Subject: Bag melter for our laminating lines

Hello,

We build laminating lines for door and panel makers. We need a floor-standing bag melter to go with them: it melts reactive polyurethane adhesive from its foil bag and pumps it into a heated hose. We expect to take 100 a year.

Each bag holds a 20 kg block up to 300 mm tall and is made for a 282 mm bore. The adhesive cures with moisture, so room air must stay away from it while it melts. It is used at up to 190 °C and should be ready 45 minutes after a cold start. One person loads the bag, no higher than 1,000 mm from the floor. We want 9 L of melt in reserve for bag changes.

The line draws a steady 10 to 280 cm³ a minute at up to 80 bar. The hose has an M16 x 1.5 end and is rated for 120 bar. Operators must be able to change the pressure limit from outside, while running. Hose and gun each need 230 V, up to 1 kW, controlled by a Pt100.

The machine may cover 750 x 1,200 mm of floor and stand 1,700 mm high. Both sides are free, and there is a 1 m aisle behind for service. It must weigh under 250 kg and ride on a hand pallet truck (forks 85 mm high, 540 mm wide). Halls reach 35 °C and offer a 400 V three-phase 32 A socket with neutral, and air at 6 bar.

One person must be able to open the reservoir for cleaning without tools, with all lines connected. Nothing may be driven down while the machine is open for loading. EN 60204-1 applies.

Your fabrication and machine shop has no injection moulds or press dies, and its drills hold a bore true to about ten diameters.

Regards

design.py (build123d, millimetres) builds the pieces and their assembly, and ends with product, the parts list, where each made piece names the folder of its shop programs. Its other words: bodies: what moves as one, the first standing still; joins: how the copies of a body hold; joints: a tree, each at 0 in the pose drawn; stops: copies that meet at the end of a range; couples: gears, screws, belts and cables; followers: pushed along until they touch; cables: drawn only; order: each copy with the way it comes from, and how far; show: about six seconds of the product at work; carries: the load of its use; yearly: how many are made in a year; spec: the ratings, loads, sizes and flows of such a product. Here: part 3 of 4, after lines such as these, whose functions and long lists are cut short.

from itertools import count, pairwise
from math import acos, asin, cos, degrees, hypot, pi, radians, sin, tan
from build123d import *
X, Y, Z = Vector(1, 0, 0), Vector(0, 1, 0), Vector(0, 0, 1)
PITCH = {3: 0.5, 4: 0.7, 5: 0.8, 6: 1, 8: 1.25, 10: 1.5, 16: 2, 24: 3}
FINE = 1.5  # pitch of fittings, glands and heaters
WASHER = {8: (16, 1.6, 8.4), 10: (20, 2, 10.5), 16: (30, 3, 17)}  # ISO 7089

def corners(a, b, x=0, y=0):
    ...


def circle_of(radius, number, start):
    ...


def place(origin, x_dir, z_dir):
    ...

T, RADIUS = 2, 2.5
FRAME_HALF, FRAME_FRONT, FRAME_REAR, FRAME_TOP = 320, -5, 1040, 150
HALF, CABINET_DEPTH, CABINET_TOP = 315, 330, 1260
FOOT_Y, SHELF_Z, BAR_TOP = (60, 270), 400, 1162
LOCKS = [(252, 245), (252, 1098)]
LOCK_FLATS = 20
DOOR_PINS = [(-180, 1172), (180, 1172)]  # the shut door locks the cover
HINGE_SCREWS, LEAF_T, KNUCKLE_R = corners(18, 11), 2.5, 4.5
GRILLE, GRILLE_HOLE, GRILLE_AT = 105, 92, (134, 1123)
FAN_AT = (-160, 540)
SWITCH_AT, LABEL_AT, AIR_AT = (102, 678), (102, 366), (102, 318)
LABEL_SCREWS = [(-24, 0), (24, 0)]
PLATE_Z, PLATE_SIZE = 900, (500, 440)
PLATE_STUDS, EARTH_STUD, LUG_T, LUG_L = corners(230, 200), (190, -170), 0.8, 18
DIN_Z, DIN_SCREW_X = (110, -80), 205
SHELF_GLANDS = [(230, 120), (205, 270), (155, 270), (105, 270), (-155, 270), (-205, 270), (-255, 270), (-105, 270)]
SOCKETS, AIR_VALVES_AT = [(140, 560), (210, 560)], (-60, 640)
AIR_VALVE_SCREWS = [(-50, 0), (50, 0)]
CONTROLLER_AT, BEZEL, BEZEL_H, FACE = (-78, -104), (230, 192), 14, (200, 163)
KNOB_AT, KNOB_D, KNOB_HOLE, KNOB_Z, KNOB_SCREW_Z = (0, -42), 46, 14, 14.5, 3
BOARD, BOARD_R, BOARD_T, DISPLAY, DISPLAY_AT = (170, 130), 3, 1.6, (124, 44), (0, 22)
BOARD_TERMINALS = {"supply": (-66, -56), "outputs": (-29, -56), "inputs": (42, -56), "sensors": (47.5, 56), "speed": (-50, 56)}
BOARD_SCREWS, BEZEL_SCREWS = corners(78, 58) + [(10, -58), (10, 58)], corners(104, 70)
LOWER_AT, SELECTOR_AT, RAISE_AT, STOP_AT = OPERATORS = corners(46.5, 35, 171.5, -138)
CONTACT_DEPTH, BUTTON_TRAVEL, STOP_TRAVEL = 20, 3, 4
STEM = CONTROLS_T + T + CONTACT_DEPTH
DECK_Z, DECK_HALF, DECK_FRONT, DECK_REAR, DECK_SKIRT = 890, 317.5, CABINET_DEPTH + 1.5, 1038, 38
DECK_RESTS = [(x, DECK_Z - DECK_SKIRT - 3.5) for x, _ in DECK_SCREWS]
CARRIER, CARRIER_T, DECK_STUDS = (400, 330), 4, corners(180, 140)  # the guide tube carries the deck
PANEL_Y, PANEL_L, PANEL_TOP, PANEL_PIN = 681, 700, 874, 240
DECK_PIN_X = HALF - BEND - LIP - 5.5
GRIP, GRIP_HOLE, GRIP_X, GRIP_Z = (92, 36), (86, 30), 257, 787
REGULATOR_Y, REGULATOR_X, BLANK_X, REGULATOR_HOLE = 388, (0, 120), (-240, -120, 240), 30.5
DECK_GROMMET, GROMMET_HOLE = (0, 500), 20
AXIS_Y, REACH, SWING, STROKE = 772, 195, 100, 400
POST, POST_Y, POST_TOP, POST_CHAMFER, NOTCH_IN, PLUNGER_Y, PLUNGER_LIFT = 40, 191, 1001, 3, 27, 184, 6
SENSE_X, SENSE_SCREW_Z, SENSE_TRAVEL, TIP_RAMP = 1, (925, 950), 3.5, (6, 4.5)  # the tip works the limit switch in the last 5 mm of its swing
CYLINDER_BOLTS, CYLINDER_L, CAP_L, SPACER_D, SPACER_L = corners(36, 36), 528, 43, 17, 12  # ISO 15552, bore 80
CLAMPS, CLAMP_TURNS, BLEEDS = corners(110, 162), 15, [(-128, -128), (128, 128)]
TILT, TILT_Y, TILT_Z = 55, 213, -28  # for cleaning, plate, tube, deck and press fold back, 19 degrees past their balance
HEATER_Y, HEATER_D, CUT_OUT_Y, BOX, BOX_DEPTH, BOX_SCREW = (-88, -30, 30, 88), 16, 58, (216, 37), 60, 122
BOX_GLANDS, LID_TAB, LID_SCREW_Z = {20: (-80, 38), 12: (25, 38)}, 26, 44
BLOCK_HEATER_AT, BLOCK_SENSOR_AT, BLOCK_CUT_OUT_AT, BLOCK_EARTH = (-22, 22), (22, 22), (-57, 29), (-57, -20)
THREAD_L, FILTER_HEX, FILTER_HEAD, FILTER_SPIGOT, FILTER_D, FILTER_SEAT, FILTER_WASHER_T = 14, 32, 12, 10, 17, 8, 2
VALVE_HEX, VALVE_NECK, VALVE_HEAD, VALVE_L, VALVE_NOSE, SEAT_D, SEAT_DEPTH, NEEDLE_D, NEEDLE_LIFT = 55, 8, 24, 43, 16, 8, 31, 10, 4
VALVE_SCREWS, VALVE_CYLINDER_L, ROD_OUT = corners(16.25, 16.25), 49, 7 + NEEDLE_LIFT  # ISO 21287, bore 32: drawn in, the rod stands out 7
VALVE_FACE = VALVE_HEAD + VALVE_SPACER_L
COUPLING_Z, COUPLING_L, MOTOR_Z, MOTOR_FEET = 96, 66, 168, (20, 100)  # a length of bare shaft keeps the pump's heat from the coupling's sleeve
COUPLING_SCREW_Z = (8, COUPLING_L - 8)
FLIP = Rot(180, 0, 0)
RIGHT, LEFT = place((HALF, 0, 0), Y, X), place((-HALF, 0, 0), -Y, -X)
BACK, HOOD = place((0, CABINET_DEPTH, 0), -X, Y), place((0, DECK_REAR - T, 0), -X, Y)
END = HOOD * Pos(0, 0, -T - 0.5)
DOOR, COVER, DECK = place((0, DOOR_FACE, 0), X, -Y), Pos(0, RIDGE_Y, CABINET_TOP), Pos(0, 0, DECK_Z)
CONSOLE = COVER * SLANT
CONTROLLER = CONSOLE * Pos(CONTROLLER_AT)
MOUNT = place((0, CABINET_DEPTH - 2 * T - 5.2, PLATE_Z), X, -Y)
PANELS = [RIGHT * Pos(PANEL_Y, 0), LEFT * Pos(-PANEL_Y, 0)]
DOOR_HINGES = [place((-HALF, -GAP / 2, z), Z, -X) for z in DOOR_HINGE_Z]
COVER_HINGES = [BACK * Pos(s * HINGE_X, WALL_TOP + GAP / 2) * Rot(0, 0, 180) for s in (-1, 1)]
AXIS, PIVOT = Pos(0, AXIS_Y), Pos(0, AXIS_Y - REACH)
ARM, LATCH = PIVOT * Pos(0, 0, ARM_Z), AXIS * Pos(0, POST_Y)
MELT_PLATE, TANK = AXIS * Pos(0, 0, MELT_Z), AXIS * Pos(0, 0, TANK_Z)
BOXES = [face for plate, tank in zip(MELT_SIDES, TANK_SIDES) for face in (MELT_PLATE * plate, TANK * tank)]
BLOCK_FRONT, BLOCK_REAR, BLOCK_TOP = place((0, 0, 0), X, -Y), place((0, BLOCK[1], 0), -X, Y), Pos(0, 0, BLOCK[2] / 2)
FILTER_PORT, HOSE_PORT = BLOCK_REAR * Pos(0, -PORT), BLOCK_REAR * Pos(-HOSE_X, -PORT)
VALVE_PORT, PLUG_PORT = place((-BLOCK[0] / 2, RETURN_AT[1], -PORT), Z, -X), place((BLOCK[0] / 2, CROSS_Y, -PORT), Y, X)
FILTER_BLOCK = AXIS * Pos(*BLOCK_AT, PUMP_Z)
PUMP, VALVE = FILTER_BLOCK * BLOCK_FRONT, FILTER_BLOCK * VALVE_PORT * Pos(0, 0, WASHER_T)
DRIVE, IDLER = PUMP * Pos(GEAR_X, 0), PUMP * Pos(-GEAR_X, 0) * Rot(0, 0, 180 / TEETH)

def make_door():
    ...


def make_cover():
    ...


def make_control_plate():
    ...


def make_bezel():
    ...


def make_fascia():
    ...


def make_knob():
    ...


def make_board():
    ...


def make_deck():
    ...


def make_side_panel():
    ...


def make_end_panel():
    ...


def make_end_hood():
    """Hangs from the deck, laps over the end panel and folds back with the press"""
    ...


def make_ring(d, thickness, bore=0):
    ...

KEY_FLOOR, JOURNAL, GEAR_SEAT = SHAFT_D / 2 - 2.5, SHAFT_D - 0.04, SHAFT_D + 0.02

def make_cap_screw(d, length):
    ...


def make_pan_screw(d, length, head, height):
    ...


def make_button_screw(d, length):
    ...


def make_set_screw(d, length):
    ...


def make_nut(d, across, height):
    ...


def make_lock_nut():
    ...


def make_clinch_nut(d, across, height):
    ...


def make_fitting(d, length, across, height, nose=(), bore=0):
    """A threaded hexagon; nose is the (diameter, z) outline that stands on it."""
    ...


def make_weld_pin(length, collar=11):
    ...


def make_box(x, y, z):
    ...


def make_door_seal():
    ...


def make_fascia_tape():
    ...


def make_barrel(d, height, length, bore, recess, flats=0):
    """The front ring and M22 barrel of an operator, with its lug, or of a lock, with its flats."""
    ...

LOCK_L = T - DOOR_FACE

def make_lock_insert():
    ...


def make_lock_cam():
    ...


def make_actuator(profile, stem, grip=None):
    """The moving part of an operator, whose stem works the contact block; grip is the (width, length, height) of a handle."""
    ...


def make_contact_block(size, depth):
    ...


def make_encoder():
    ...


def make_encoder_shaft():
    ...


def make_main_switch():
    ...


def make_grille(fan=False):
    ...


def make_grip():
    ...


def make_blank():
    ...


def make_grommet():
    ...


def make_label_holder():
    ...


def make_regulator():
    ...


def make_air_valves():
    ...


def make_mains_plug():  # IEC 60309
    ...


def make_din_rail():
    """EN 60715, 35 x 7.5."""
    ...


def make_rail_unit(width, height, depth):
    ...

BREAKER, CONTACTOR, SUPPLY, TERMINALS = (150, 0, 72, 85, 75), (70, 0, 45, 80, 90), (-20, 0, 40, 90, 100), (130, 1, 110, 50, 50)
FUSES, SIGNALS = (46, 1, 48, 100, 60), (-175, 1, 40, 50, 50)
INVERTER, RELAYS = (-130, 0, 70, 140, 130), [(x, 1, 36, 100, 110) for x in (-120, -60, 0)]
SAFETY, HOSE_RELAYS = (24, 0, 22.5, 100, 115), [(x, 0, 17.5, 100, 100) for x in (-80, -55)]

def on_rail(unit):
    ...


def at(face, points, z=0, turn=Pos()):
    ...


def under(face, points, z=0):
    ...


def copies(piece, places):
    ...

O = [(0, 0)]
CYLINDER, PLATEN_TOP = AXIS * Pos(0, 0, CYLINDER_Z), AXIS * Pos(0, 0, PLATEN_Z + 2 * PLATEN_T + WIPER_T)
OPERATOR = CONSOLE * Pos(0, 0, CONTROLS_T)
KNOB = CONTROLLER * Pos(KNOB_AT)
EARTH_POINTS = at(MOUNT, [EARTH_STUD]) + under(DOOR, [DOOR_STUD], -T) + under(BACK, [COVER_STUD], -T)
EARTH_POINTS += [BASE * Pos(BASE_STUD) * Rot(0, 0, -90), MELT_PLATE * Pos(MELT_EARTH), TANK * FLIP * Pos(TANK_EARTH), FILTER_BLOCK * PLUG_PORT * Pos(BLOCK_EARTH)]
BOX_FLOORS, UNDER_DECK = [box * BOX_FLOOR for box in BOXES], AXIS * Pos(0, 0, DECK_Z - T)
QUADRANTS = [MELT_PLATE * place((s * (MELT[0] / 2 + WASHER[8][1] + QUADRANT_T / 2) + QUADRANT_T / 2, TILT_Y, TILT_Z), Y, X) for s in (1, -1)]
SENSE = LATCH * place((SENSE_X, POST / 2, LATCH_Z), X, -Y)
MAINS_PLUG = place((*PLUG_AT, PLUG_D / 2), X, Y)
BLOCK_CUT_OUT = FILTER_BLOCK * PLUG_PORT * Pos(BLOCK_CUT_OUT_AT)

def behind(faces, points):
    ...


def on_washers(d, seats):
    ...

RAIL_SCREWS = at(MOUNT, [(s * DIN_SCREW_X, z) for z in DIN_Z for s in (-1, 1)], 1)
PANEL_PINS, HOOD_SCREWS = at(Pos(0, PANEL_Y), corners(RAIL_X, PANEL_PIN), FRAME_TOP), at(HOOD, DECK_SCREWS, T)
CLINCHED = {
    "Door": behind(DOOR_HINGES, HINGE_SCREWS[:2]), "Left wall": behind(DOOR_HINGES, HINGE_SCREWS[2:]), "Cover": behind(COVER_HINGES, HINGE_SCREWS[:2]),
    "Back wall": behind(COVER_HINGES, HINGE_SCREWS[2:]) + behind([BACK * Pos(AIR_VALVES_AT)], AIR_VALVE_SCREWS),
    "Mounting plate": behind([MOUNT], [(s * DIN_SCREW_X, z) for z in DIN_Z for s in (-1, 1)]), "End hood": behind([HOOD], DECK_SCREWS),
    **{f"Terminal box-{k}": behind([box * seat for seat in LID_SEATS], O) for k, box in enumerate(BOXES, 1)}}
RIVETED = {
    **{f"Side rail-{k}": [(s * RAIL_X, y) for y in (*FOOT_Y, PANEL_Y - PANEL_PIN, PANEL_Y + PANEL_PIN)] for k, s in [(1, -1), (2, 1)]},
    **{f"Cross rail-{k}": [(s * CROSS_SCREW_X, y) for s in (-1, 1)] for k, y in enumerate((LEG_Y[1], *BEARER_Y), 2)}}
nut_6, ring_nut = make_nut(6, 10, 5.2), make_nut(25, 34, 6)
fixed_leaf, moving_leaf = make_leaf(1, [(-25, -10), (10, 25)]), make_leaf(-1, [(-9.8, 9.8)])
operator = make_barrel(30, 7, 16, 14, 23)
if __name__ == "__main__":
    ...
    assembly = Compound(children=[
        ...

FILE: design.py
        *copies(nut_6, under(BACK * Pos(0, PLATE_Z), PLATE_STUDS, -T) + at(MOUNT, PLATE_STUDS) + [point * Pos(0, 0, 2 * LUG_T) for point in EARTH_POINTS[:4]]),  # Stud nut
        *copies(make_cap_screw(6, 12), [point * Pos(0, 0, 2 * LUG_T) for point in EARTH_POINTS[4:]]),  # Earth screw
        *copies(make_din_rail(), at(MOUNT, [(0, z) for z in DIN_Z])),  # DIN rail
        *copies(make_button_screw(4, 6), on_washers(4, RAIL_SCREWS)),  # Rail screw
        on_rail(BREAKER) * make_rail_unit(*BREAKER[2:]),  # Breaker-1
        on_rail(CONTACTOR) * make_rail_unit(*CONTACTOR[2:]),  # Contactor-1
        on_rail(SUPPLY) * make_rail_unit(*SUPPLY[2:]),  # Power supply-1
        on_rail(INVERTER) * make_rail_unit(*INVERTER[2:]),  # Inverter-1
        on_rail(TERMINALS) * make_rail_unit(*TERMINALS[2:]),  # Terminals-1
        on_rail(FUSES) * make_rail_unit(*FUSES[2:]),  # Fuses-1
        on_rail(SIGNALS) * make_rail_unit(*SIGNALS[2:]),  # Signal terminals-1
        *copies(make_rail_unit(*RELAYS[0][2:]), map(on_rail, RELAYS)),  # Relay
        *copies(make_rail_unit(*HOSE_RELAYS[0][2:]), map(on_rail, HOSE_RELAYS)),  # Hose relay
        on_rail(SAFETY) * make_rail_unit(*SAFETY[2:]),  # Safety relay-1
        MAINS_PLUG * make_mains_plug(),  # Mains plug-1
        RIGHT * Pos(SWITCH_AT) * make_main_switch(),  # Main switch-1
        RIGHT * Pos(*SWITCH_AT, 12) * make_actuator([(48, 0), (48, 4)], 12 + T + CONTACT_DEPTH, (13, 48, 26)),  # Switch handle-1
        RIGHT * Pos(*SWITCH_AT, -T) * FLIP * make_contact_block((60, 70), 65),  # Switch block-1
        RIGHT * Pos(GRILLE_AT) * make_grille(),  # Grille-1

        LEFT * Pos(FAN_AT) * make_grille(fan=True),  # Fan-1
        RIGHT * Pos(LABEL_AT) * make_label_holder(),  # Label holder-1
        *copies(make_button_screw(3, 6), at(RIGHT * Pos(LABEL_AT), LABEL_SCREWS, 2)),  # Label screw
        *copies(make_clinch_nut(3, 6.3, 1.5), behind([RIGHT * Pos(LABEL_AT)], LABEL_SCREWS)),  # Label nut
        RIGHT * Pos(AIR_AT) * make_fitting(14, 16, 19, 8, [(16, 15), (12, 16), (12, 23), (9.5, 24), (9.5, 27), (12, 28), (12, 31), (10, 32), (10, 38)], 7.2),  # Air plug-1
        RIGHT * Pos(*AIR_AT, -T) * FLIP * make_nut(14, 19, 5),  # Air plug nut-1
        *copies(make_fitting(25, 15, 36, 4, [(34, 26)]), at(BACK, SOCKETS)),  # Hose socket
        BACK * Pos(AIR_VALVES_AT) * make_air_valves(),  # Air valves-1
        *copies(make_cap_screw(4, 16), at(BACK * Pos(AIR_VALVES_AT), AIR_VALVE_SCREWS, 10)),  # Air valve screw

        DOOR * make_door(),  # Door-1
        DOOR * make_door_seal(),  # Door seal-1
        *copies(make_weld_pin(35), behind([DOOR], DOOR_PINS)),  # Door pin
        *copies(fixed_leaf, DOOR_HINGES),  # Door hinge
        *copies(moving_leaf, DOOR_HINGES),  # Door leaf
        *copies(make_button_screw(4, 8), [hinge * Pos(*p, LEAF_T) for hinge in DOOR_HINGES + COVER_HINGES for p in HINGE_SCREWS]),  # Hinge screw
        *copies(make_barrel(28, 4, LOCK_L - 0.2, 14, 18, LOCK_FLATS), at(DOOR, LOCKS)),  # Lock housing
        *copies(make_nut(22, 27, 5), under(DOOR, LOCKS, -T)),  # Lock nut
        *copies(make_lock_insert(), at(DOOR, LOCKS)),  # Lock insert
        *copies(make_lock_cam(), at(DOOR, LOCKS, -LOCK_L)),  # Lock cam
        *copies(make_button_screw(5, 10), under(DOOR, LOCKS, -LOCK_L - 3)),  # Cam screw

        COVER * make_cover(),  # Cover-1
        *copies(fixed_leaf, COVER_HINGES),  # Cover hinge
        *copies(moving_leaf, COVER_HINGES),  # Cover leaf
        OPERATOR * make_control_plate(),  # Control plate-1
        *copies(operator, at(OPERATOR, [RAISE_AT, LOWER_AT])),  # Button ring
        *copies(make_actuator([(22.6, BUTTON_TRAVEL), (22.6, 8)], STEM - BUTTON_TRAVEL), at(OPERATOR, [RAISE_AT, LOWER_AT])),  # Button
        OPERATOR * Pos(SELECTOR_AT) * operator,  # Selector ring-1
        OPERATOR * Pos(SELECTOR_AT) * Rot(0, 0, 30) * make_actuator([(22.6, 0), (22.6, 8)], STEM, (7, 24, 20)),  # Selector-1
        OPERATOR * Pos(STOP_AT) * make_barrel(37, 3, 16, 14, 23),  # Stop ring-1
        OPERATOR * Pos(STOP_AT) * make_actuator([(22.6, STOP_TRAVEL), (22.6, 7), (37, 7), (33, 38), (24, 42)], STEM - STOP_TRAVEL),  # Stop button-1
        *copies(make_contact_block((30, 30), 42), under(CONSOLE, OPERATORS, -T)),  # Contact block
        CONTROLLER * make_bezel(),  # Bezel-1
        *copies(make_pan_screw(4.2, 13, 8, 3.5), under(CONTROLLER, BEZEL_SCREWS, -T)),  # Bezel screw
        CONTROLLER * Pos(0, 0, BEZEL_H - 1) * make_fascia(),  # Fascia-1
        CONTROLLER * Pos(0, 0, BEZEL_H - 1 - T) * make_fascia_tape(),  # Fascia tape-1
        CONTROLLER * FLIP * make_board(),  # Board-1
        *copies(make_pan_screw(2.9, 9.5, 5.6, 2.4), under(CONTROLLER, BOARD_SCREWS, -BOARD_T)),  # Board screw
        CONTROLLER * Pos(DISPLAY_AT) * make_box(*[(-size / 2, size / 2) for size in DISPLAY], (0, 8)),  # Display-1
        KNOB * make_encoder(),  # Encoder-1
        KNOB * make_encoder_shaft(),  # Encoder shaft-1
        KNOB * Pos(0, 0, KNOB_Z) * make_knob(),  # Knob-1
        KNOB * place((0, 9.5, KNOB_Z + KNOB_SCREW_Z), X, Y) * make_set_screw(3, 8),  # Knob screw-1

        END * make_end_panel(),  # End panel-1
        HOOD * make_end_hood(),  # End hood-1
        *copies(make_side_panel(), PANELS),  # Side panel
        *copies(make_cap_screw(6, 12), on_washers(6, PANEL_PINS)),  # Panel pin
        *copies(make_grip(), [panel * Pos(s * GRIP_X, GRIP_Z) for panel in PANELS for s in (-1, 1)]),  # Grip
        DECK * make_deck(),  # Deck-1
        *copies(make_weld_pin(20), under(Pos(0, PANEL_Y), corners(DECK_PIN_X, PANEL_PIN), DECK_Z - T)),  # Deck pin
        *copies(make_weld_pin(16, 10), under(UNDER_DECK, DECK_STUDS)),  # Deck stud
        *copies(make_lock_nut(), under(UNDER_DECK, DECK_STUDS, -CARRIER_T - WASHER[8][1])),  # Deck nut
        *copies(make_ring(6, 16), at(BACK, DECK_RESTS, -T)),  # Deck rest
        *copies(make_button_screw(4, 8), on_washers(4, HOOD_SCREWS)),  # Deck screw
        *copies(make_regulator(), at(DECK, [(x, REGULATOR_Y) for x in REGULATOR_X], -T)),  # Regulator
        *copies(make_nut(30, 36, 7), at(DECK, [(x, REGULATOR_Y) for x in REGULATOR_X])),  # Regulator nut
        *copies(make_blank(), at(DECK, [(x, REGULATOR_Y) for x in BLANK_X])),  # Blanking plug
        DECK * Pos(DECK_GROMMET) * make_grommet(),  # Grommet-1
    ])


def n(name, last=1, first=1):
    return [f"{name}-{k}" for k in range(first, last + 1)]


def ones(*names):
    return [name if name[-1].isdigit() or name[0] == "@" else name + "-1" for name in names]


def made(material, finish, *names, **more):
    return {name: {"folder": name.lower().replace(" ", "_").replace("-", ""), "material": material, "finish": finish, **more} for name in names}


def standard(sizes):
    return {name: {"bought": size} for name, size in sizes.items()}


def unit(bought, finish, material, grams, *threads):
    return {"bought": bought, "finish": finish, "material": material, "grams": grams, "threads": list(threads)}


def thread(d, z0, z1, pitch=FINE, male=True, on=Pos()):
    return {"male": male, "d": d, "pitch": pitch, "from": (on * Pos(0, 0, z0)).position, "to": (on * Pos(0, 0, z1)).position}


def female(d, z0, z1, pitch=FINE, on=Pos()):
    return thread(d, z0, z1, pitch, False, on)


def out(face):
    return Plane(face).z_dir


def shared_out(name, places):
    """The copies of name that sit in each piece."""
    number = count(1)
    return {piece: [f"{name}-{next(number)}" for _ in spots] for piece, spots in places.items()}


def put(names, way=None, travel=60, **more):
    step = {"put": ones(names) if isinstance(names, str) else ones(*names), **more}
    return step if way is None else {**step, "from": way, "travel": travel}


def group(name, *steps):
    return {"group": name, "steps": list(steps)}


def with_nuts(sheet, way):
    return group(sheet.lower(), put(sheet), put(clinch_nuts[sheet], way, 20))


def earth_point(k, way):
    return [put(f"Stud-{4 + k}", -way), *[put(name, way, 20) for name in (f"Lock washer-{k}", f"Earth lug-{k}", f"Stud nut-{8 + k}")]]


def earth_screw(k, way):
    return [put(name, way, 20) for name in (f"Lock washer-{k}", f"Earth lug-{k}", f"Earth screw-{k - 4}")]


def joint(name, kind, on, face, span=None, **more):
    return {"name": name, "type": kind, "on": on, "moves": name, "at": face.position, "axis": out(face), **({"range": span} if span else {}), **more}


def joined(how, piece, *others):
    return [[*ones(piece), other, how] for other in ones(*others)]


STEEL, SHEET, STAINLESS, ALUMINIUM, TOOL_STEEL = "mild steel S235", "steel DC01", "stainless steel 304", "aluminium 6061-T6", "tool steel O1"
GREY, BLACK, ZINC, PLASTIC = "#b9bdc1 paint", "black paint", "zinc steel", "black plastic"
UP = out(CONSOLE)
CYLINDER_NAME, VALVE_NAME = "air cylinder ISO 15552, bore 80, stroke 400, with throttle elbows", "heat-resistant air cylinder ISO 21287, bore 32, stroke 5, 150 C"
PLUNGER_NAME, MOTOR_NAME = "spring-loaded index plunger M12x1.5, bevelled pin 6 that does not turn", "gearmotor 400 V 500 W, 70 rpm"
LOCK_NAME, SWITCH_NAME, ENCODER_NAME = "quarter-turn lock", "rotary main switch 400 V 40 A", "rotary encoder with detents and push switch"
BUTTON_NAME, SELECTOR_NAME, STOP_NAME = "push button 22 mm", "selector switch 22 mm", "latching emergency stop button 22 mm"
HINGE_NAME, STAY_NAME = "screw-on hinge 50 mm", "torque hinge 50 mm, 6 N m"
LIMIT_NAME = "limit switch 24 V 3 A with a sprung plunger and two contacts"
M22 = thread(22, 0, -16)

pieces = {
    **made(STEEL, GREY, "Leg", "Side rail", "Cross rail", "Base plate"),
    **made(SHEET, GREY, "Right wall", "Left wall", "Back wall", "Shelf", "Front bar", "Door", "Cover", "Side panel", "End panel", "End hood"),
    **made("galvanised steel DX51D", ZINC, "Mounting plate"),
    **made(STAINLESS, "stainless steel", "Deck", "Stand-off", "Terminal box", "Box lid"),
    **made("stainless steel 303", "stainless steel", "Valve spacer"),
    **made("aluminium 5052-H32", "aluminium", "Control plate"),
    **made("PA12", PLASTIC, "Bezel", "Knob"),
    **made("acrylic", "clear", "Fascia"),
    **made("FR4", "green plastic", "Board"),
    **made("structural steel S355", "blackened steel", "Arm", "Latch post"),
    **made(STEEL, "blackened steel", "Platen", "Thrust washer", "Gland bracket", "Latch stop", "Quadrant"),
    **made(STEEL, BLACK, "Guide tube", "Guide flange", "Guide rim", "Deck carrier"),  # the finish is a PTFE coat
    **made("steel C45", ZINC, "Column"),
    **made("phosphor bronze", "bronze", "Bush"),
    **made("PTFE", "white plastic", "Wiper"),
    **made(ALUMINIUM, "aluminium", "Backing plate"),
    **made("free-cutting steel 11SMnPb30", "blackened steel", "Coupling guard"),  # steel carries little of the pump's heat along the coupling
    **made(ALUMINIUM, "dark grey paint", "Melt plate"),  # the finish is a PTFE coat
    **made("aluminium A356", "dark grey paint", "Reservoir"),  # the finish is a PTFE coat
    **made(ALUMINIUM, "aluminium", "Filter block", threads=[female(24, 0, -16, on=FILTER_PORT), female(22, 0, -16, on=VALVE_PORT)]),
    **made("free-cutting steel 11SMnPb30", ZINC, "Spacer"),
    **made("free-cutting steel 11SMnPb30", ZINC, "Filter screw", threads=[thread(24, -3, -THREAD_L), thread(12, -3 - THREAD_L, -THREAD_L - FILTER_SPIGOT)]),
    **made("alloy steel 42CrMo4", "blackened steel", "Valve body", threads=[thread(22, -3, -THREAD_L)]),
    **made(TOOL_STEEL, "steel", "Port plate", "Gear case", "Front plate", "Gear", "Drive shaft", "Idler shaft", "Needle"),
    **standard({"Base screw": "ISO4762 M6x16", "Stand-off screw": "ISO4762 M10x140", "Quadrant screw": "ISO4762 M8x30", "Bleed screw": "ISO4017 M8x16",
                "Flange screw": "ISO4762 M6x20", "Box screw": "ISO4762 M4x10", "Block screw": "ISO4762 M8x100", "Valve screw": "ISO4762 M5x90",
                "Pump dowel": "ISO2338 6x50", "Pump screw": "ISO4762 M8x70", "Guard screw": "ISO4762 M4x20", "Coupling screw": "ISO4026 M6x10",
                "Motor screw": "ISO4762 M8x30", "Column screw": "ISO4762 M16x65", "Column washer": "ISO7089 M16", "Post screw": "ISO4762 M10x60",
                "Stop screw": "ISO4026 M4x12", "Latch screw": "ISO4762 M4x20", "Pivot washer": "ISO7089 M24", "Dome nut": "DIN1587 M24",
                "Bracket screw": "ISO4762 M4x20", "Cylinder screw": "ISO4762 M10x40", "Rod nut": "ISO4035 M20x1.5", "Platen screw": "ISO10642 M8x40",
                "Washer": "ISO7089 M8", "Foot screw": "ISO4762 M6x12", "Stud": "STUD M6x16", "Stud nut": "ISO4032 M6", "Rail screw": "ISO7380 M4x6",
                "Label screw": "ISO7380 M3x6", "Air valve screw": "ISO4762 M4x16", "Hinge screw": "ISO7380 M4x8", "Cam screw": "ISO7380 M5x10",
                "Bezel screw": "TAPPING 4.2x13", "Board screw": "TAPPING 2.9x9.5", "Panel pin": "ISO4762 M6x12", "Deck screw": "ISO7380 M4x8",
                "Post washer": "ISO7089 M10", "Earth screw": "ISO4762 M6x12", "Clinch nut": "CLINCH M4", "Label nut": "CLINCH M3", "Deck rest": "STUD M6x16",
                "Lid screw": "ISO7380 M4x8"}),
    **{name: unit(f"FKM O-ring {size}", "black rubber", "rubber FKM", grams) for name, size, grams in [
        ("Tank seal", "354 x 3", 15), ("Guide seal", "295 x 3", 12), ("Inlet seal", "21 x 2", 0.4), ("Port seal", "15 x 2", 0.3), ("Nose seal", "12.5 x 2", 0.3),
        ("Needle seal", "7.5 x 1.5", 0.1)]},
    "Shaft seal": unit("FKM rotary shaft seal 12 x 22 x 7", "black rubber", "rubber FKM", 4),
    "Door seal": unit("self-adhesive EPDM sponge strip 12 x 8", "black rubber", "foam", 40),
    "Fascia tape": unit("double-sided acrylic foam tape 8 x 0.5", PLASTIC, "foam", 2),
    "Grommet": unit("silicone grommet 20", "black rubber", "silicone", 2),
    "Insulation": unit("foil-faced mineral wool mat 20", "aluminium", "felt", 300),
    "Lock washer": unit("serrated lock washer DIN 6798 M6", ZINC, "spring steel", 0.4),

    "Small lock washer": unit("serrated lock washer DIN 6798 M4", ZINC, "spring steel", 0.15),
    "Earth lug": unit("ring lug M6 for an earth wire", "copper", "copper", 2),

    "Deck pin": unit("weld pin ISO 13918 8 x 20", "stainless steel", STAINLESS, 8),
    "Deck stud": unit("weld stud ISO 13918 M8 x 16", "stainless steel", STAINLESS, 6, thread(8, 3, 16, 1.25)),
    "Tilt bolt": unit("shoulder screw ISO 7379 12 x 12, M10", "blackened steel", "alloy steel 42CrMo4", 35, thread(10, 0, -16)),
    "Clamp screw": unit("stainless star grip screw DIN 6336, 50, M10 x 60", "stainless steel", STAINLESS, 190, thread(10, 0, -60)),
    "Door pin": unit("weld pin ISO 13918 8 x 35", GREY, STEEL, 14),
    "Stop pin": unit("slotted spring pin ISO 8752 10 x 40", "blackened steel", "spring steel", 15),  # drawn closed, as fitted
    "Column pin": unit("slotted spring pin ISO 8752 6 x 30", "blackened steel", "spring steel", 4),  # drawn closed, as fitted
    **dict.fromkeys(["Platen nut", "Motor nut", "Deck nut"], unit("all-metal lock nut ISO 7042 M8", ZINC, STEEL, 5, female(8, 0, 8, 1.25))),
    "Rivet nut": unit("knurled flush rivet nut M6", ZINC, STEEL, 4, female(6, 0, 14, 1)),  # drawn without the bulge that setting raises
    "Knob screw": unit("grub screw M3x8", "blackened steel", STEEL, 0.3, thread(3, 0, -8, -0.5)),  # it forms its own thread in the nylon
    "Bleed washer": unit("copper sealing ring DIN 7603 8 x 12", "copper", "copper", 1),
    "Filter washer": unit("copper sealing ring DIN 7603 24 x 30 x 2", "copper", "copper", 3),
    "Valve washer": unit("copper sealing ring DIN 7603 22 x 27", "copper", "copper", 3),
    "Gear key": unit("parallel key DIN 6885 4 x 4 x 12", "steel", "steel C45", 1.5),
    "Coupling key": unit("parallel key DIN 6885 4 x 4 x 16", "steel", "steel C45", 2),
    "Plate heater": unit("screw-in cartridge heater 16 x 160, 230 V 500 W", "stainless steel", STAINLESS, 190, thread(20, 0, -11)),
    "Tank heater": unit("screw-in cartridge heater 16 x 130, 230 V 450 W", "stainless steel", STAINLESS, 160, thread(20, 0, -11)),
    "Block heater": unit("screw-in cartridge heater 10 x 100, 230 V 400 W, with a sealed, armoured lead", "stainless steel", STAINLESS, 60, thread(14, 0, -11)),
    "Sensor": unit("screw-in Pt100 temperature sensor", "stainless steel", STAINLESS, 20, thread(8, 0, -9, 1.25)),
    "Cut-out": unit("glass-bulb thermal cut-out 230 V 20 A, 210 C", "white plastic", "ceramic", 15, thread(4, 0, -7, 0.7)),
    "Heater terminal": unit("ceramic terminal block, 3 poles", "white plastic", "ceramic", 20, thread(4, 0, -7, 0.7)),
    "Filter": unit("stainless mesh filter cartridge 17 x 70, M12x1.5", "stainless steel", STAINLESS, 25, female(12, 0, -12)),
    "Hose fitting": unit("hose adapter DN 8, M16x1.5, with sealing edge", ZINC, STEEL, 45, thread(16, 0, -11)),
    "Plug": unit("screw plug M12x1.5 with sealing edge", ZINC, STEEL, 18, thread(12, 0, -9)),
    "Valve cylinder": unit(VALVE_NAME, "aluminium", ALUMINIUM, 220),
    "Valve rod": unit(VALVE_NAME, "steel", STAINLESS, 40, female(8, -ROD_OUT, 12 - ROD_OUT, 1.25)),
    "Coupling": unit("curved-tooth coupling with a heat-stabilised sleeve, bores 12 and 20", "steel", "steel C45", 450,
                     *[female(6, 0, d / 2 - 19, 1, place((0, 19, z), Z, Y)) for d, z in zip((JOURNAL, 20), COUPLING_SCREW_Z)]),
    "Gearmotor": unit(MOTOR_NAME, "#3a5f8a paint", "aluminium A380", 17000),
    "Motor shaft": unit(MOTOR_NAME, "steel", "steel C45", 180),
    "Limit switch": unit(LIMIT_NAME, "#c0281e plastic", "PBT-GF30", 90),
    "Switch plunger": unit(LIMIT_NAME, "steel", STAINLESS, 4),
    "Level switch": unit("magnetic reed switch 24 V with groove clip", "orange plastic", "PA6", 10),
    "Plunger body": unit(PLUNGER_NAME, "blackened steel", STEEL, 30, thread(12, 0, -18)),
    "Plunger pin": unit(PLUNGER_NAME, PLASTIC, "steel C45", 20),
    "Gland": unit("cable gland M25x1.5", "nickel", "brass C360", 50, thread(25, 0, -15)),  # the one on the arm is spare; two take multi-hole inserts
    "Heater gland": unit("cable gland M20x1.5 with FKM insert", "nickel", "brass C360", 30, thread(20, 0, -8)),
    "Heater gland nut": unit("lock nut M20x1.5", "nickel", "brass C360", 5, female(20, 0, 4)),
    "Sensor gland": unit("cable gland M12x1.5 with FKM insert", "nickel", "brass C360", 12, thread(12, 0, -8)),
    "Blanking screw": unit("blanking screw M12x1.5", "nickel", "brass C360", 8, thread(12, 0, -8)),
    "Sensor gland nut": unit("lock nut M12x1.5", "nickel", "brass C360", 3, female(12, 0, 4)),
    "Gland nut": unit("lock nut M25x1.5", "nickel", "brass C360", 12, female(25, 0, 6)),
    "Cylinder": unit(CYLINDER_NAME, "aluminium", "aluminium 6063-T6", 4600, *[female(10, 0, 20, on=Pos(p)) for p in CYLINDER_BOLTS]),
    "Piston rod": unit(CYLINDER_NAME, "chrome", "steel C45", 2300, thread(20, -46, -86)),
    "DIN rail": unit("mounting rail EN 60715 35 x 7.5", ZINC, "galvanised steel DX51D", 150),
    "Breaker": unit("clip-on circuit breaker 400 V 25 A, 3 poles", "light grey plastic", "PA6 V0", 400),
    "Contactor": unit("clip-on contactor 400 V 25 A, coil 24 V", "dark grey plastic", "PA6 V0", 500),
    "Power supply": unit("clip-on power supply 230 V to 24 V, 60 W", "light grey plastic", "PC V0", 300),
    "Inverter": unit("clip-on frequency inverter 400 V 550 W", "dark grey plastic", "PC V0", 1100),  # set to 15 N m at the pump, which spares the keys
    "Terminals": unit("clip-on terminal blocks for mains, neutral and earth", "blue plastic", "PA6 V0", 200),
    "Signal terminals": unit("clip-on terminal blocks 24 V 10 A", "light grey plastic", "PA6 V0", 80),
    "Fuses": unit("clip-on fuse terminals 400 V, 2 A to 10 A", "dark grey plastic", "PA6 V0", 150),
    "Relay": unit("clip-on solid state relay with heat sink 230 V 30 A", PLASTIC, "PA6 V0", 350),
    "Hose relay": unit("clip-on solid state relay 230 V 10 A", PLASTIC, "PA6 V0", 150),
    "Safety relay": unit("clip-on safety relay 24 V 6 A, two channels, monitored start", "yellow plastic", "PA6 V0", 200),
    "Mains plug": unit("mains plug IEC 60309, 400 V 32 A, 5 poles", "#c0281e plastic", "PA6 V0", 280),
    "Main switch": unit(SWITCH_NAME, "yellow plastic", "PA6 V0", 60, M22),
    "Switch handle": unit(SWITCH_NAME, "#c0281e plastic", "PA6 V0", 20),
    "Switch block": unit("contact block of the main switch, 400 V 40 A, 3 poles", PLASTIC, "PA6 V0", 250, female(22, 0, CONTACT_DEPTH)),
    "Grille": unit("snap-in vent grille 105", "light grey plastic", "ABS V0", 60),
    "Fan": unit("snap-in filter fan 105, 24 V 3 W", "light grey plastic", "ABS V0", 200),
    "Label holder": unit("label holder 65 x 34", "light grey plastic", "ABS", 6),
    "Air plug": unit("bulkhead air coupling plug DN 7.2", "brass", "brass C360", 40, thread(14, 0, -16)),
    "Air plug nut": unit("lock nut M14x1.5", "brass", "brass C360", 6, female(14, 0, 5)),
    "Hose socket": unit("panel socket 230 V 10 A, 5 poles, for the heater and Pt100 of a hose or head", PLASTIC, "PA6 V0", 50, thread(25, 0, -15)),
    # Without current the press is vented, and the check valve on the rod side only keeps the platen from falling.
    "Air valves": unit("solenoid air valves 24 V, 5/3 exhaust centre with a piloted check valve, and 3/2, on a manifold", "aluminium", ALUMINIUM, 600),
    "Regulator": unit("manifold air regulator 0 to 6 bar with gauge in its knob", PLASTIC, "PA6-GF30", 200, thread(30, 0, 12)),
    "Regulator nut": unit("panel nut M30x1.5", PLASTIC, "PA6-GF30", 5, female(30, 0, 7)),
    "Blanking plug": unit("snap-in blanking plug 30.5", PLASTIC, "PA6", 3),
    "Grip": unit("snap-in recessed grip 92 x 36", PLASTIC, "ABS", 15),
    "Door hinge": unit(HINGE_NAME, "blackened steel", STEEL, 30),
    "Door leaf": unit(HINGE_NAME, "blackened steel", STEEL, 25),
    "Cover hinge": unit(STAY_NAME, "blackened steel", STEEL, 30),
    "Cover leaf": unit(STAY_NAME, "blackened steel", STEEL, 25),
    "Lock housing": unit(LOCK_NAME, "chrome", "zinc", 35, thread(22, 0, -20)),
    "Lock insert": unit(LOCK_NAME, "chrome", "zinc", 20, female(5, -LOCK_L - 3, 9 - LOCK_L, 0.8)),
    "Lock nut": unit("lock nut M22x1.5", ZINC, STEEL, 8, female(22, 0, 5)),
    "Lock cam": unit("cam for a quarter-turn lock, 45 long", ZINC, STEEL, 22),
    "Button ring": unit(BUTTON_NAME, "chrome", "zinc", 15, M22),
    "Button": unit(BUTTON_NAME, PLASTIC, "PA6", 4),
    "Selector ring": unit(SELECTOR_NAME, "chrome", "zinc", 15, M22),
    "Selector": unit(SELECTOR_NAME, PLASTIC, "PA6", 6),
    "Stop ring": unit(STOP_NAME, "yellow plastic", "PA6", 10, M22),
    "Stop button": unit(STOP_NAME, "#c0281e plastic", "PA6", 20),
    "Contact block": unit("switch contact block 24 V 6 A, two contacts, with ring nut", PLASTIC, "PA6 V0", 25, female(22, 0, CONTACT_DEPTH)),
    "Display": unit("graphic LCD module 5 V, I2C", "dark grey plastic", "FR4", 60),
    "Encoder": unit(ENCODER_NAME, "steel", STEEL, 3),
    "Encoder shaft": unit(ENCODER_NAME, "aluminium", ALUMINIUM, 1),
}

head = ones("Arm", "Bush", "Stop pin-2", "Gland bracket", "Gland", "Gland nut", "Cylinder", "Level switch") + n("Bracket screw", 2) + n("Spacer", 4) + n("Cylinder screw", 4)
door_screws, cover_screws = [f"Hinge screw-{k}" for k in (1, 2, 5, 6)], [f"Hinge screw-{k}" for k in (9, 10, 13, 14)]
upper_units = ones("Breaker", "Contactor", "Power supply", "Inverter", "Safety relay") + n("Hose relay", 2)
lower_units = ones("Terminals", "Fuses", "Signal terminals") + n("Relay", 3)
clinch_nuts, rivet_nuts = shared_out("Clinch nut", CLINCHED), shared_out("Rivet nut", RIVETED)
melter = [
    *ones("Melt plate", "Guide seal", "Guide tube", "Guide flange", "Guide rim", "Deck carrier", "Sensor", "Sensor gland", "Blanking screw", "Lock washer-5", "Earth lug-5", "Earth screw"),
    *n("Tilt bolt", 4), *n("Bleed washer", 2), *n("Bleed screw", 2), *n("Flange screw", 8), *n("Plate heater", 8),
    *[f"{name}-{k}" for name in ("Box screw", "Lid screw") for k in (1, 2, 5, 6)], *clinch_nuts["Terminal box-1"], *clinch_nuts["Terminal box-3"],
    *[f"Small lock washer-{k}" for k in (1, 2, 5, 6, 9, 10, 13, 14, 21, 22)],
    *[f"{name}-{k}" for name in ("Cut-out", "Heater terminal", "Terminal box", "Box lid", "Heater gland", "Heater gland nut", "Sensor gland nut") for k in (1, 3)],
    *ones("Column", "Column washer", "Column screw", "Column pin", "Stop pin", "Pivot washer", "Dome nut", "Latch post", "Latch stop", "Stop screw", "Limit switch", "Plunger body"),
    *n("Post washer", 2), *n("Post screw", 2), *n("Latch screw", 3), *ones("Deck", "End hood", "Grommet"), *clinch_nuts["End hood"], *n("Deck screw", 2), *n("Deck pin", 4),
    *n("Deck stud", 4), *n("Deck nut", 4), *n("Washer", 12, 9), *n("Regulator", 2), *n("Regulator nut", 2), *n("Blanking plug", 3)]


# Wiring and air lines
def spot(face, x=0, y=0, z=0, way=Z, body="frame"):
    """A terminal and the way that a cable leaves it, or a point that the cable passes."""
    return [body, (face * Pos(x, y, z)).position, (face * Pos(way)).position - face.position]


def via(x, y, z, way, body="frame"):
    return spot(Pos(), x, y, z, way, body)


def pole(unit, side, x=0, z=35):
    """A terminal on top of a rail unit (side 1) or under it (-1)."""
    return spot(on_rail(unit), x, side * unit[3] / 2, z, side * Y)


def pad(terminal, x=0):
    return spot(CONTROLLER * FLIP * Pos(BOARD_TERMINALS[terminal]), x, 0, BOARD_T + 10, body="cover")


def contact(operator, x=0):
    return spot(CONSOLE * Pos(operator) * FLIP, x, 0, T + 42, body="cover")


def hinge_loop(x):
    """Back under the cover to its hinge, and down in a free loop that pays out when the cover is laid back."""
    return [via(x, 285, 1240, Y, "cover"), via(x, 285, 1195, -Y), via(x, 225, 1195, -Y), via(x, 225, 1155, Y), via(x, 270, 1125, -Z)]


def through_shelf(gland, k=0):
    """Down through a gland, or hole k of its insert, and out under the back wall."""
    x, y = map(sum, zip(SHELF_GLANDS[gland], (O + circle_of(6.4, 6, 0))[k]))
    return [via(x, y, SHELF_Z + 20, -Z), via(x, y, SHELF_Z - 40, -Z), via(x, y + 90, SHELF_Z - 85, Y)]


def over_hinge(x, z=530):
    """Back along the tank, and in a loop round the melt plate's hinge."""
    return [via(x, 600, 350, Y), via(x, 950, z - 120, Y), via(x, 950, z, -Y, "melter")]


def backward(route):
    return [[body, point, -way] for body, point, way in reversed(route)]


def in_box(k, *point):
    return ["frame" if k % 2 else "melter", *spot(BOXES[k], *point)[1:]]


def past_gland(k, gland, y, way=Y, aside=0):
    x, z = BOX_GLANDS[gland]
    return in_box(k, x + aside, y, z, way)


def to_gland(k, gland):
    (x, z), way = BOX_GLANDS[gland], (-1, 1, 1, -1)[k]
    loop = [] if k % 2 else over_hinge(-way * (270 + gland), 440)
    return [*loop, in_box(k, x - way * 30, -90, z + 50, (X * way - Z).normalized()), in_box(k, x, -45, z, Y)]


def through_deck(x, y):
    return [*over_hinge(5 * x + 3 * y - 235), via(5 * x - 180, 560, 780, -Y, "melter"), *[spot(DECK * Pos(DECK_GROMMET), x, y, z, body="melter") for z in (-20, 15)]]


def cable(d, colour, *route):
    *run, (body, end, way) = route
    return {"d": d, "finish": f"{colour} rubber", "through": [*run, [body, end, -way]]}


LIVE, NEUTRAL, EARTH, POWER, SIGNAL, AIR = "brown", "blue", "green", "black", "grey", "#4aa3df"
SWITCH_BLOCK, VALVES, BLOCK_END = RIGHT * Pos(*SWITCH_AT, -40), BACK * Pos(AIR_VALVES_AT), FILTER_BLOCK * BLOCK_REAR
PLATE_LUG, DOOR_LUG, COVER_LUG, BASE_LUG, MELT_LUG, TANK_LUG, BLOCK_LUG = [
    spot(point, LUG_L, 0, 3, X, body) for point, body in zip(EARTH_POINTS, ("frame", "door", "cover", "frame", "melter", "frame", "frame"))]
REGULATORS = at(DECK, [(x, REGULATOR_Y) for x in REGULATOR_X], -T)
CORE_D, FEED_D = 4.2, 10  # one and three cores of 4 mm2, which bear the breaker's 25 A
SHEATH_END = 0  # in a terminal box the sheath runs straight to the middle, and single cores bend on to the terminal
round_the_tank = [via(270, 800, 240, Y), via(120, 985, 245, -X)]
down_the_left, down_the_right = [*hinge_loop(-220), via(-220, 270, 760, -Z)], [*hinge_loop(230), via(230, 260, 760, -Z)]

cables = [
    # Sheathed cables are drawn as one line, with their live, neutral and earth cores inside
    # mains: plug, terminals, main switch, breaker, contactor; the small loads are fused
    cable(17, POWER, spot(MAINS_PLUG, way=-Z), via(150, 260, 12, -Y), *[via(*SHELF_GLANDS[0], z, Z) for z in (160, SHELF_Z + 20)], pole(TERMINALS, -1, 35)),
    cable(FEED_D, POWER, pole(TERMINALS, -1, 20), spot(SWITCH_BLOCK, 0, -35, way=-Y)),
    cable(FEED_D, POWER, spot(SWITCH_BLOCK, 0, 35, way=Y), pole(BREAKER, -1)),
    cable(FEED_D, POWER, pole(BREAKER, 1, -10), via(105, 286, 1087, -X), pole(CONTACTOR, 1)),
    cable(3, LIVE, pole(BREAKER, 1, -20, 20), via(116, 300, 1067, -X), *[via(103, 300, z, -Z) for z in (1053, 960)], pole(FUSES, 1, 20, 20)),
    cable(3, LIVE, pole(FUSES, 1, 20), pole(SUPPLY, -1, 0)),
    cable(3, NEUTRAL, pole(TERMINALS, 1, -40), pole(SUPPLY, -1, 10)),
    cable(FEED_D, POWER, pole(CONTACTOR, -1, 15), pole(FUSES, 1, 0, 20)),
    # earth
    cable(4, EARTH, pole(TERMINALS, -1, 48, 20), via(235, 300, 755, -Z), PLATE_LUG),
    cable(4, EARTH, DOOR_LUG, via(-220, 10, 440, Y), via(-150, 150, 460, X), via(240, 280, 690, Z), PLATE_LUG),
    cable(4, EARTH, COVER_LUG, via(110, 280, 1215, -Y, "cover"), via(250, 240, 1130, -Z), via(250, 280, 800, -Z), PLATE_LUG),
    cable(4, EARTH, pole(TERMINALS, -1, 40, 20), *through_shelf(3, 1), *over_hinge(248, 585), via(162, 945, 560, -Z, "melter"), MELT_LUG),
    cable(4, EARTH, pole(TERMINALS, -1, 32, 20), *through_shelf(3, 6), via(190, 430, 190, -Z), BASE_LUG),
    cable(4, EARTH, BASE_LUG, via(170, 480, 200, Y), via(160, 720, 230, Y), via(100, 850, 255, Y), TANK_LUG),
    cable(4, EARTH, TANK_LUG, via(80, 880, 235, -X), BLOCK_LUG),
    cable(4, EARTH, pole(TERMINALS, 1, -30), via(0, 286, 905, -X), pole(INVERTER, -1, 0)),
    # pump motor
    cable(7, POWER, pole(FUSES, 1, 0), pole(INVERTER, -1, 20, 55)),
    cable(9, POWER, pole(INVERTER, -1, -17), via(-147, 280, 760, -Z), *through_shelf(4)[:2], spot(DRIVE, -40, 80, MOTOR_Z + 205, -X)),
    # hose and head are zones of their own: fuse, relay, terminals, socket, and the sensor back to the board
    *[lead for x, relay, socket in zip((0, 8), HOSE_RELAYS, SOCKETS) for lead in [
        cable(3, LIVE, pole(FUSES, 1, x - 12), via(0, 280, 915, -X), pole(relay, -1, 0, 20)),
        cable(3, LIVE, pole(relay, -1), via(40, 270, 895, X), pole(TERMINALS, 1, x - 48, 20)),
        cable(8, POWER, pole(TERMINALS, -1, x - 48, 20), via(45 + x, 280, 700, -Z), spot(BACK, *socket, -15, -Z)),
        cable(4, SIGNAL, pad("sensors", 10 + 1.25 * x), *down_the_left, spot(BACK, socket[0] + 8, socket[1], -15, -Z))]],
    # heating zones: contactor, relay, terminals, a silicone cable to each side, cut-out, heaters in parallel, neutral
    *[cable(CORE_D, LIVE, pole(CONTACTOR, -1, 8 * k - 15, 20), pole(relay, 1)) for k, relay in enumerate(RELAYS[:2])],
    cable(3, LIVE, pole(FUSES, 1, -18), pole(RELAYS[2], 1)),
    *[cable(CORE_D, LIVE, pole(relay, -1), via(60, 286, 735, X), pole(TERMINALS, -1, -10 * k)) for k, relay in enumerate(RELAYS)],
    *[lead for k, gland in enumerate((1, 2, 6, 7)) for lead in [
        cable(9, POWER, pole(TERMINALS, -1, -10 * (k % 2), 20), *through_shelf(gland), *to_gland(k, 20), past_gland(k, 20, SHEATH_END, -Y)),
        *[cable(2, colour, past_gland(k, 20, SHEATH_END, aside=2 * s), in_box(k, 6 * s - CUT_OUT_Y, 8, 18)) for s, colour in [(-1, NEUTRAL), (1, LIVE)]],
        cable(2, LIVE, in_box(k, 12 - CUT_OUT_Y, 8, 14, X), *[in_box(k, y, 11, 13, X) for y in HEATER_Y[1:3]], in_box(k, CUT_OUT_Y - 11, 6, 11, -X)),
        *[cable(2, colour, in_box(k, a, 5 * s, 14 if a == CUT_OUT_Y else 18), in_box(k, (a + b) / 2, 12.5 * s, 24, X), in_box(k, b, 5 * s, 14 if b == CUT_OUT_Y else 18))
          for s, colour in [(-1, LIVE), (1, NEUTRAL)] for a, b in pairwise(sorted([-s * CUT_OUT_Y, *HEATER_Y]))]]],
    *[cable(4, SIGNAL, pad("sensors", 10 * k - 20), *down_the_right, *through_shelf(3, 2 + k), *to_gland(k, 12), past_gland(k, 12, -10), in_box(k, 0, 0, 16)) for k in (0, 1)],
    cable(6, POWER, pole(TERMINALS, -1, -20, 20), *through_shelf(3), *round_the_tank, spot(BLOCK_END, *BLOCK_HEATER_AT, 18)),
    cable(4, SIGNAL, pad("sensors"), *down_the_right, *through_shelf(3, 4), *round_the_tank, spot(BLOCK_END, *BLOCK_SENSOR_AT, 16)),
    # 24 V and signals
    cable(5, SIGNAL, pad("supply"), *hinge_loop(-30), pole(SUPPLY, 1, -10)),
    cable(5, SIGNAL, pole(SUPPLY, -1, -10, 60), via(-30, 170, 820, -Z), spot(LEFT, *FAN_AT, -40, -Z)),
    cable(5, SIGNAL, pad("speed"), *hinge_loop(-130), pole(INVERTER, 1)),
    *[cable(4, SIGNAL, pad("outputs", 5 * k - 20), *hinge_loop(6 * k - 75), via(6 * k - 115, 170, 1000, -Z), pole(relay, 1, 0, 60)) for k, relay in enumerate(RELAYS)],
    *[cable(4, SIGNAL, pad("outputs", 5 * k - 5), *hinge_loop(relay[0]), pole(relay, 1, 0, 60)) for k, relay in enumerate(HOSE_RELAYS)],
    # Both contacts of the emergency stop drop the safety relay, which tells the board. It stays off when the stop is released,
    # until the operator pushes the knob and the board gives it a start pulse.
    cable(5, SIGNAL, pole(SUPPLY, 1), via(-1, 293, 1078, X), pole(SAFETY, 1, -6, 20)),
    *[cable(4, SIGNAL, contact(STOP_AT, x), *hinge_loop(30 + x), pole(SAFETY, 1, x / 2, 50)) for x in (-8, 8)],
    cable(4, SIGNAL, pad("outputs", 10), *hinge_loop(10), pole(SAFETY, 1, -6, 70)),
    cable(4, SIGNAL, pad("inputs", 15), *hinge_loop(46), pole(SAFETY, 1, 6, 70)),
    # The safety relay feeds the air valves and, through the block's cut-out, the contactor's coil; the board switches their returns.
    cable(2, "red", pole(SAFETY, -1), via(-90, 280, 900, -X), pole(SIGNALS, 1, -5)),

    cable(4, SIGNAL, pole(SIGNALS, -1, 10), *through_shelf(3, 5), via(230, 640, 230, Y), via(100, 795, 250, -X), spot(BLOCK_CUT_OUT, 0, 0, 14)),

    cable(2, "red", pole(SIGNALS, 1, 5), via(-90, 286, 905, X), pole(CONTACTOR, -1, -16, 55)),
    cable(2, "red", pad("outputs", 5), *hinge_loop(55), pole(CONTACTOR, 1, -16, 55)),
    cable(5, SIGNAL, pad("outputs", 20), *hinge_loop(-190), pole(SIGNALS, 1, -15)),
    cable(6, SIGNAL, pole(SIGNALS, -1, -10), *through_shelf(5), via(-60, 420, 460, Z), spot(VALVES, 18, -55, 26, -Y)),
    # One contact of the limit switch lies in the feed of the lowering solenoid; the other tells the board.
    cable(5, SIGNAL, pole(SIGNALS, -1), *through_shelf(5, 4), *over_hinge(-200), via(-120, 950, 640, Z, "melter"), spot(LATCH, 0, POST / 2 + 15, 860, -Z, "melter")),
    cable(4, SIGNAL, pad("inputs", 5), *hinge_loop(-180), pole(SIGNALS, 1, 15)),
    *[cable(2, "red", pad("inputs", x), contact(operator, side)) for k, operator in enumerate([RAISE_AT, LOWER_AT, SELECTOR_AT]) for x, side in [(-15, -8), (5 * k - 10, 8)]],
    cable(4, SIGNAL, pad("inputs", 10), *down_the_left, *through_shelf(5, 2), *through_deck(0, -4.5),
          via(-56, 575, 960, Y, "melter"), via(-60, 760, 960, Y, "arm"), spot(CYLINDER, -68, 20, 15, Z, "arm"), spot(CYLINDER, -47, 20, CAP_L + 10, -X, "arm")),
    # air: plug, regulators, valves, cylinders; the tubes are PTFE
    cable(8, AIR, spot(RIGHT, *AIR_AT, -16, -Z), via(270, 330, 280, Y), *over_hinge(260), via(250, 520, 780, -Y, "melter"), spot(REGULATORS[1], 21, 0, -40, X, "melter")),
    cable(8, AIR, spot(REGULATORS[1], -21, 0, -40, -X, "melter"), spot(REGULATORS[0], 21, 0, -40, X, "melter")),
    *[cable(8, AIR, spot(regulator, 0, 0, -70, -Z, "melter"), via(230 - x / 2, 520, 740, Y, "melter"), *backward(over_hinge(230 - x / 2)),
            via(150, 430, 640, Z), spot(VALVES, x, 55, 26, Y)) for regulator, x in zip(REGULATORS, (18, -18))],
    cable(6, AIR, spot(VALVES, -18, -55, 26, -Y), via(-200, 520, 400, Y), via(-230, 600, 230, Y), spot(VALVE, 0, -23.5, VALVE_FACE + 38, -Y)),
    *[cable(6, AIR, spot(VALVES, 18, 15 * s, 42), *through_deck(3.5 * s, 2), via(4 * s - 52, 580, 952, Y, "melter"), via(4 * s - 60, 760, 952, Y, "arm"),
            spot(CYLINDER, 4 * s - 78, 40, z - 25, Z, "arm"), spot(CYLINDER, -59, 0, z, -X, "arm")) for s, z in [(1, CAP_L / 2), (-1, CYLINDER_L - CAP_L / 2)]],
]

product = {
    "name": "Bag melter for hot melt adhesive",
    "yearly": 100,
    "pieces": pieces,
    "bodies": {
        "frame": n("Side rail", 2),
        "melter": melter, **{f"clamp {k}": [f"Clamp screw-{k}"] for k in (1, 2, 3, 4)},
        "arm": head,
        "platen": ones("Piston rod", "Platen", "Wiper", "Backing plate", "Thrust washer") + n("Rod nut", 2) + n("Platen screw", 8) + n("Platen nut", 8),
        "plunger": ones("Plunger pin"), "switch": ones("Switch plunger"),
        "pump": ones("Drive shaft", "Gear", "Gear key", "Coupling key", "Coupling", "Motor shaft") + n("Coupling screw", 2),
        "idler": ones("Idler shaft", "Gear-2", "Gear key-2"),
        "needle": ones("Needle", "Needle seal", "Valve rod"),
        "door": ones("Door", "Door seal", "Stud-6", "Lock washer-2", "Earth lug-2", "Stud nut-10") + n("Door leaf", 2) + n("Lock housing", 2) + n("Lock nut", 2)
        + n("Door pin", 2) + door_screws + clinch_nuts["Door"],
        "lower lock": ones("Lock insert", "Lock cam", "Cam screw"),
        "upper lock": ones("Lock insert-2", "Lock cam-2", "Cam screw-2"),
        "cover": ones("Cover", "Control plate", "Selector ring", "Stop ring", "Bezel", "Fascia", "Fascia tape", "Board", "Display", "Encoder", "Stud-7", "Lock washer-3", "Earth lug-3", "Stud nut-11")
        + n("Cover leaf", 2) + n("Button ring", 2) + n("Contact block", 4) + n("Bezel screw", 4) + n("Board screw", 6) + cover_screws + clinch_nuts["Cover"],
        "right panel": ones("Side panel-1") + n("Grip", 2), "left panel": ones("Side panel-2") + n("Grip", 4, 3),
        "knob": ones("Knob", "Knob screw", "Encoder shaft"),
        "raise": ones("Button-1"), "lower": ones("Button-2"), "selector": ones("Selector"), "stop": ones("Stop button"), "mains": ones("Switch handle"),
    },
    "joins": [
        # Thread locker holds Stop screw-1, the needle in its rod and the screws of the coupling; no join names it
        *joined("weld", "Side rail-1", "Leg-1", "Leg-3", *n("Cross rail", 5)), *joined("weld", "Side rail-2", "Leg-2", "Leg-4", *n("Cross rail", 5)),  # MIG
        *joined("weld", "Right wall", "Shelf", "Back wall", "Front bar"), *joined("weld", "Left wall", "Shelf", "Back wall", "Front bar"),  # stitch welds
        *joined("weld", "Guide tube", "Guide flange", "Guide rim", "Deck carrier"),  # TIG, all round, on the faces away from the ends
        *[[pin, f"{pin.split()[0]}-1", "weld"] for pin in n("Deck pin", 4) + n("Deck stud", 4) + n("Door pin", 2)],  # stud welds
        *joined("press", "Arm", "Bush", "Stop pin-2"), *joined("press", "Column", "Stop pin-1", "Column pin"),
        *joined("press", "Port plate", *n("Pump dowel", 2)), *joined("press", "Front plate", "Shaft seal"),
        *joined("press", "Drive shaft", "Gear-1"), *joined("press", "Idler shaft", "Gear-2"),
        *joined("press", "Back wall", *n("Stud", 4), *n("Deck rest", 2)), *joined("press", "Mounting plate", "Stud-5"), *joined("press", "Door", "Stud-6"), *joined("press", "Cover", "Stud-7"),
        *joined("press", "Base plate", "Stud-8"), *joined("press", "Melt plate", "Column pin"),
        *[join for sheet, nuts in clinch_nuts.items() for join in joined("press", sheet, *nuts)], *joined("press", "Right wall", *n("Label nut", 2)),
        *[join for rail, nuts in rivet_nuts.items() for join in joined("crimp", rail, *nuts)],
        *joined("solder", "Board", "Display", "Encoder"),
        *joined("glue", "Fascia tape", "Bezel", "Fascia"), *joined("glue", "Door", "Door seal"),
        *joined("glue", "Insulation", "Reservoir"),  # wrapped round and closed with foil tape
        *joined("clamp", "Level switch", "Cylinder"),
        *joined("snap", "DIN rail-1", *upper_units), *joined("snap", "DIN rail-2", *lower_units),
        *joined("snap", "Right wall", "Grille"), *joined("snap", "Left wall", "Fan"), *joined("snap", "Deck", "Grommet", *n("Blanking plug", 3)),
        *joined("snap", "Side panel-1", *n("Grip", 2)), *joined("snap", "Side panel-2", *n("Grip", 4, 3)),
    ],
    "joints": [
        *[joint(f"clamp {k}", "screw", "frame", face, [0, 360 * CLAMP_TURNS], pitch=PITCH[10], comes_out=True) for k, face in enumerate(at(MELT_PLATE, CLAMPS), 1)],
        joint("melter", "hinge", "frame", QUADRANTS[0] * FLIP, [0, TILT], after={f"clamp {k}": 360 * CLAMP_TURNS for k in (1, 2, 3, 4)}),
        joint("switch", "slide", "melter", SENSE, [0, SENSE_TRAVEL]),
        joint("plunger", "slide", "melter", AXIS * Pos(0, PLUNGER_Y, POST_TOP), [0, PLUNGER_LIFT], holds_by=ones("Plunger pin", "Plunger body")),
        joint("arm", "hinge", "melter", ARM, [0, SWING], after={"plunger": PLUNGER_LIFT}),
        joint("platen", "slide", "arm", CYLINDER * FLIP, [0, STROKE], holds_by=ones("Piston rod", "Cylinder")),  # trapped air holds it up, not friction
        joint("pump", "hinge", "frame", DRIVE * FLIP),
        joint("idler", "hinge", "frame", IDLER * FLIP),
        joint("needle", "slide", "frame", VALVE, [0, NEEDLE_LIFT], holds_by="load"),  # air shuts it, and melt at 16 times that pressure lifts it
        *[joint(name, "hinge", "door", DOOR * Pos(spot) * FLIP, [0, 90], holds_by=[f"Lock insert-{k}", f"Lock housing-{k}"])
          for k, name, spot in zip((1, 2), ("lower lock", "upper lock"), LOCKS)],
        joint("door", "hinge", "frame", DOOR_HINGES[0] * place((0, 0, KNUCKLE_R), Y, -X), [0, 175], after={"lower lock": 90, "upper lock": 90}),
        joint("cover", "hinge", "frame", COVER_HINGES[0] * place((0, 0, KNUCKLE_R), Y, -X), [0, 175], holds_by=ones("Cover leaf", "Cover hinge"),
              after={"lower lock": 90, "upper lock": 90, "door": 90}),  # 12 N m of friction against 8 of weight; for work it is laid back past centre
        *[joint(name, "slide", "frame", Pos(s * HALF, PANEL_Y, FRAME_TOP), [0, DECK_Z - T - PANEL_TOP], holds_by="hand", comes_out=True)
          for s, name in [(1, "right panel"), (-1, "left panel")]],
        joint("knob", "hinge", "cover", KNOB),  # it also pushes in by 0.5 mm
        joint("raise", "slide", "cover", OPERATOR * Pos(RAISE_AT) * FLIP, [0, BUTTON_TRAVEL], holds_by=ones("Button-1", "Button ring-1")),
        joint("lower", "slide", "cover", OPERATOR * Pos(LOWER_AT) * FLIP, [0, BUTTON_TRAVEL], holds_by=ones("Button-2", "Button ring-2")),
        joint("stop", "slide", "cover", OPERATOR * Pos(STOP_AT) * FLIP, [0, STOP_TRAVEL], holds_by=ones("Stop button", "Stop ring")),
        joint("selector", "hinge", "cover", OPERATOR * Pos(SELECTOR_AT) * FLIP, [0, 60], holds_by=ones("Selector", "Selector ring")),
        joint("mains", "hinge", "frame", RIGHT * Pos(SWITCH_AT), [0, 90], holds_by=ones("Switch handle", "Main switch")),
    ],
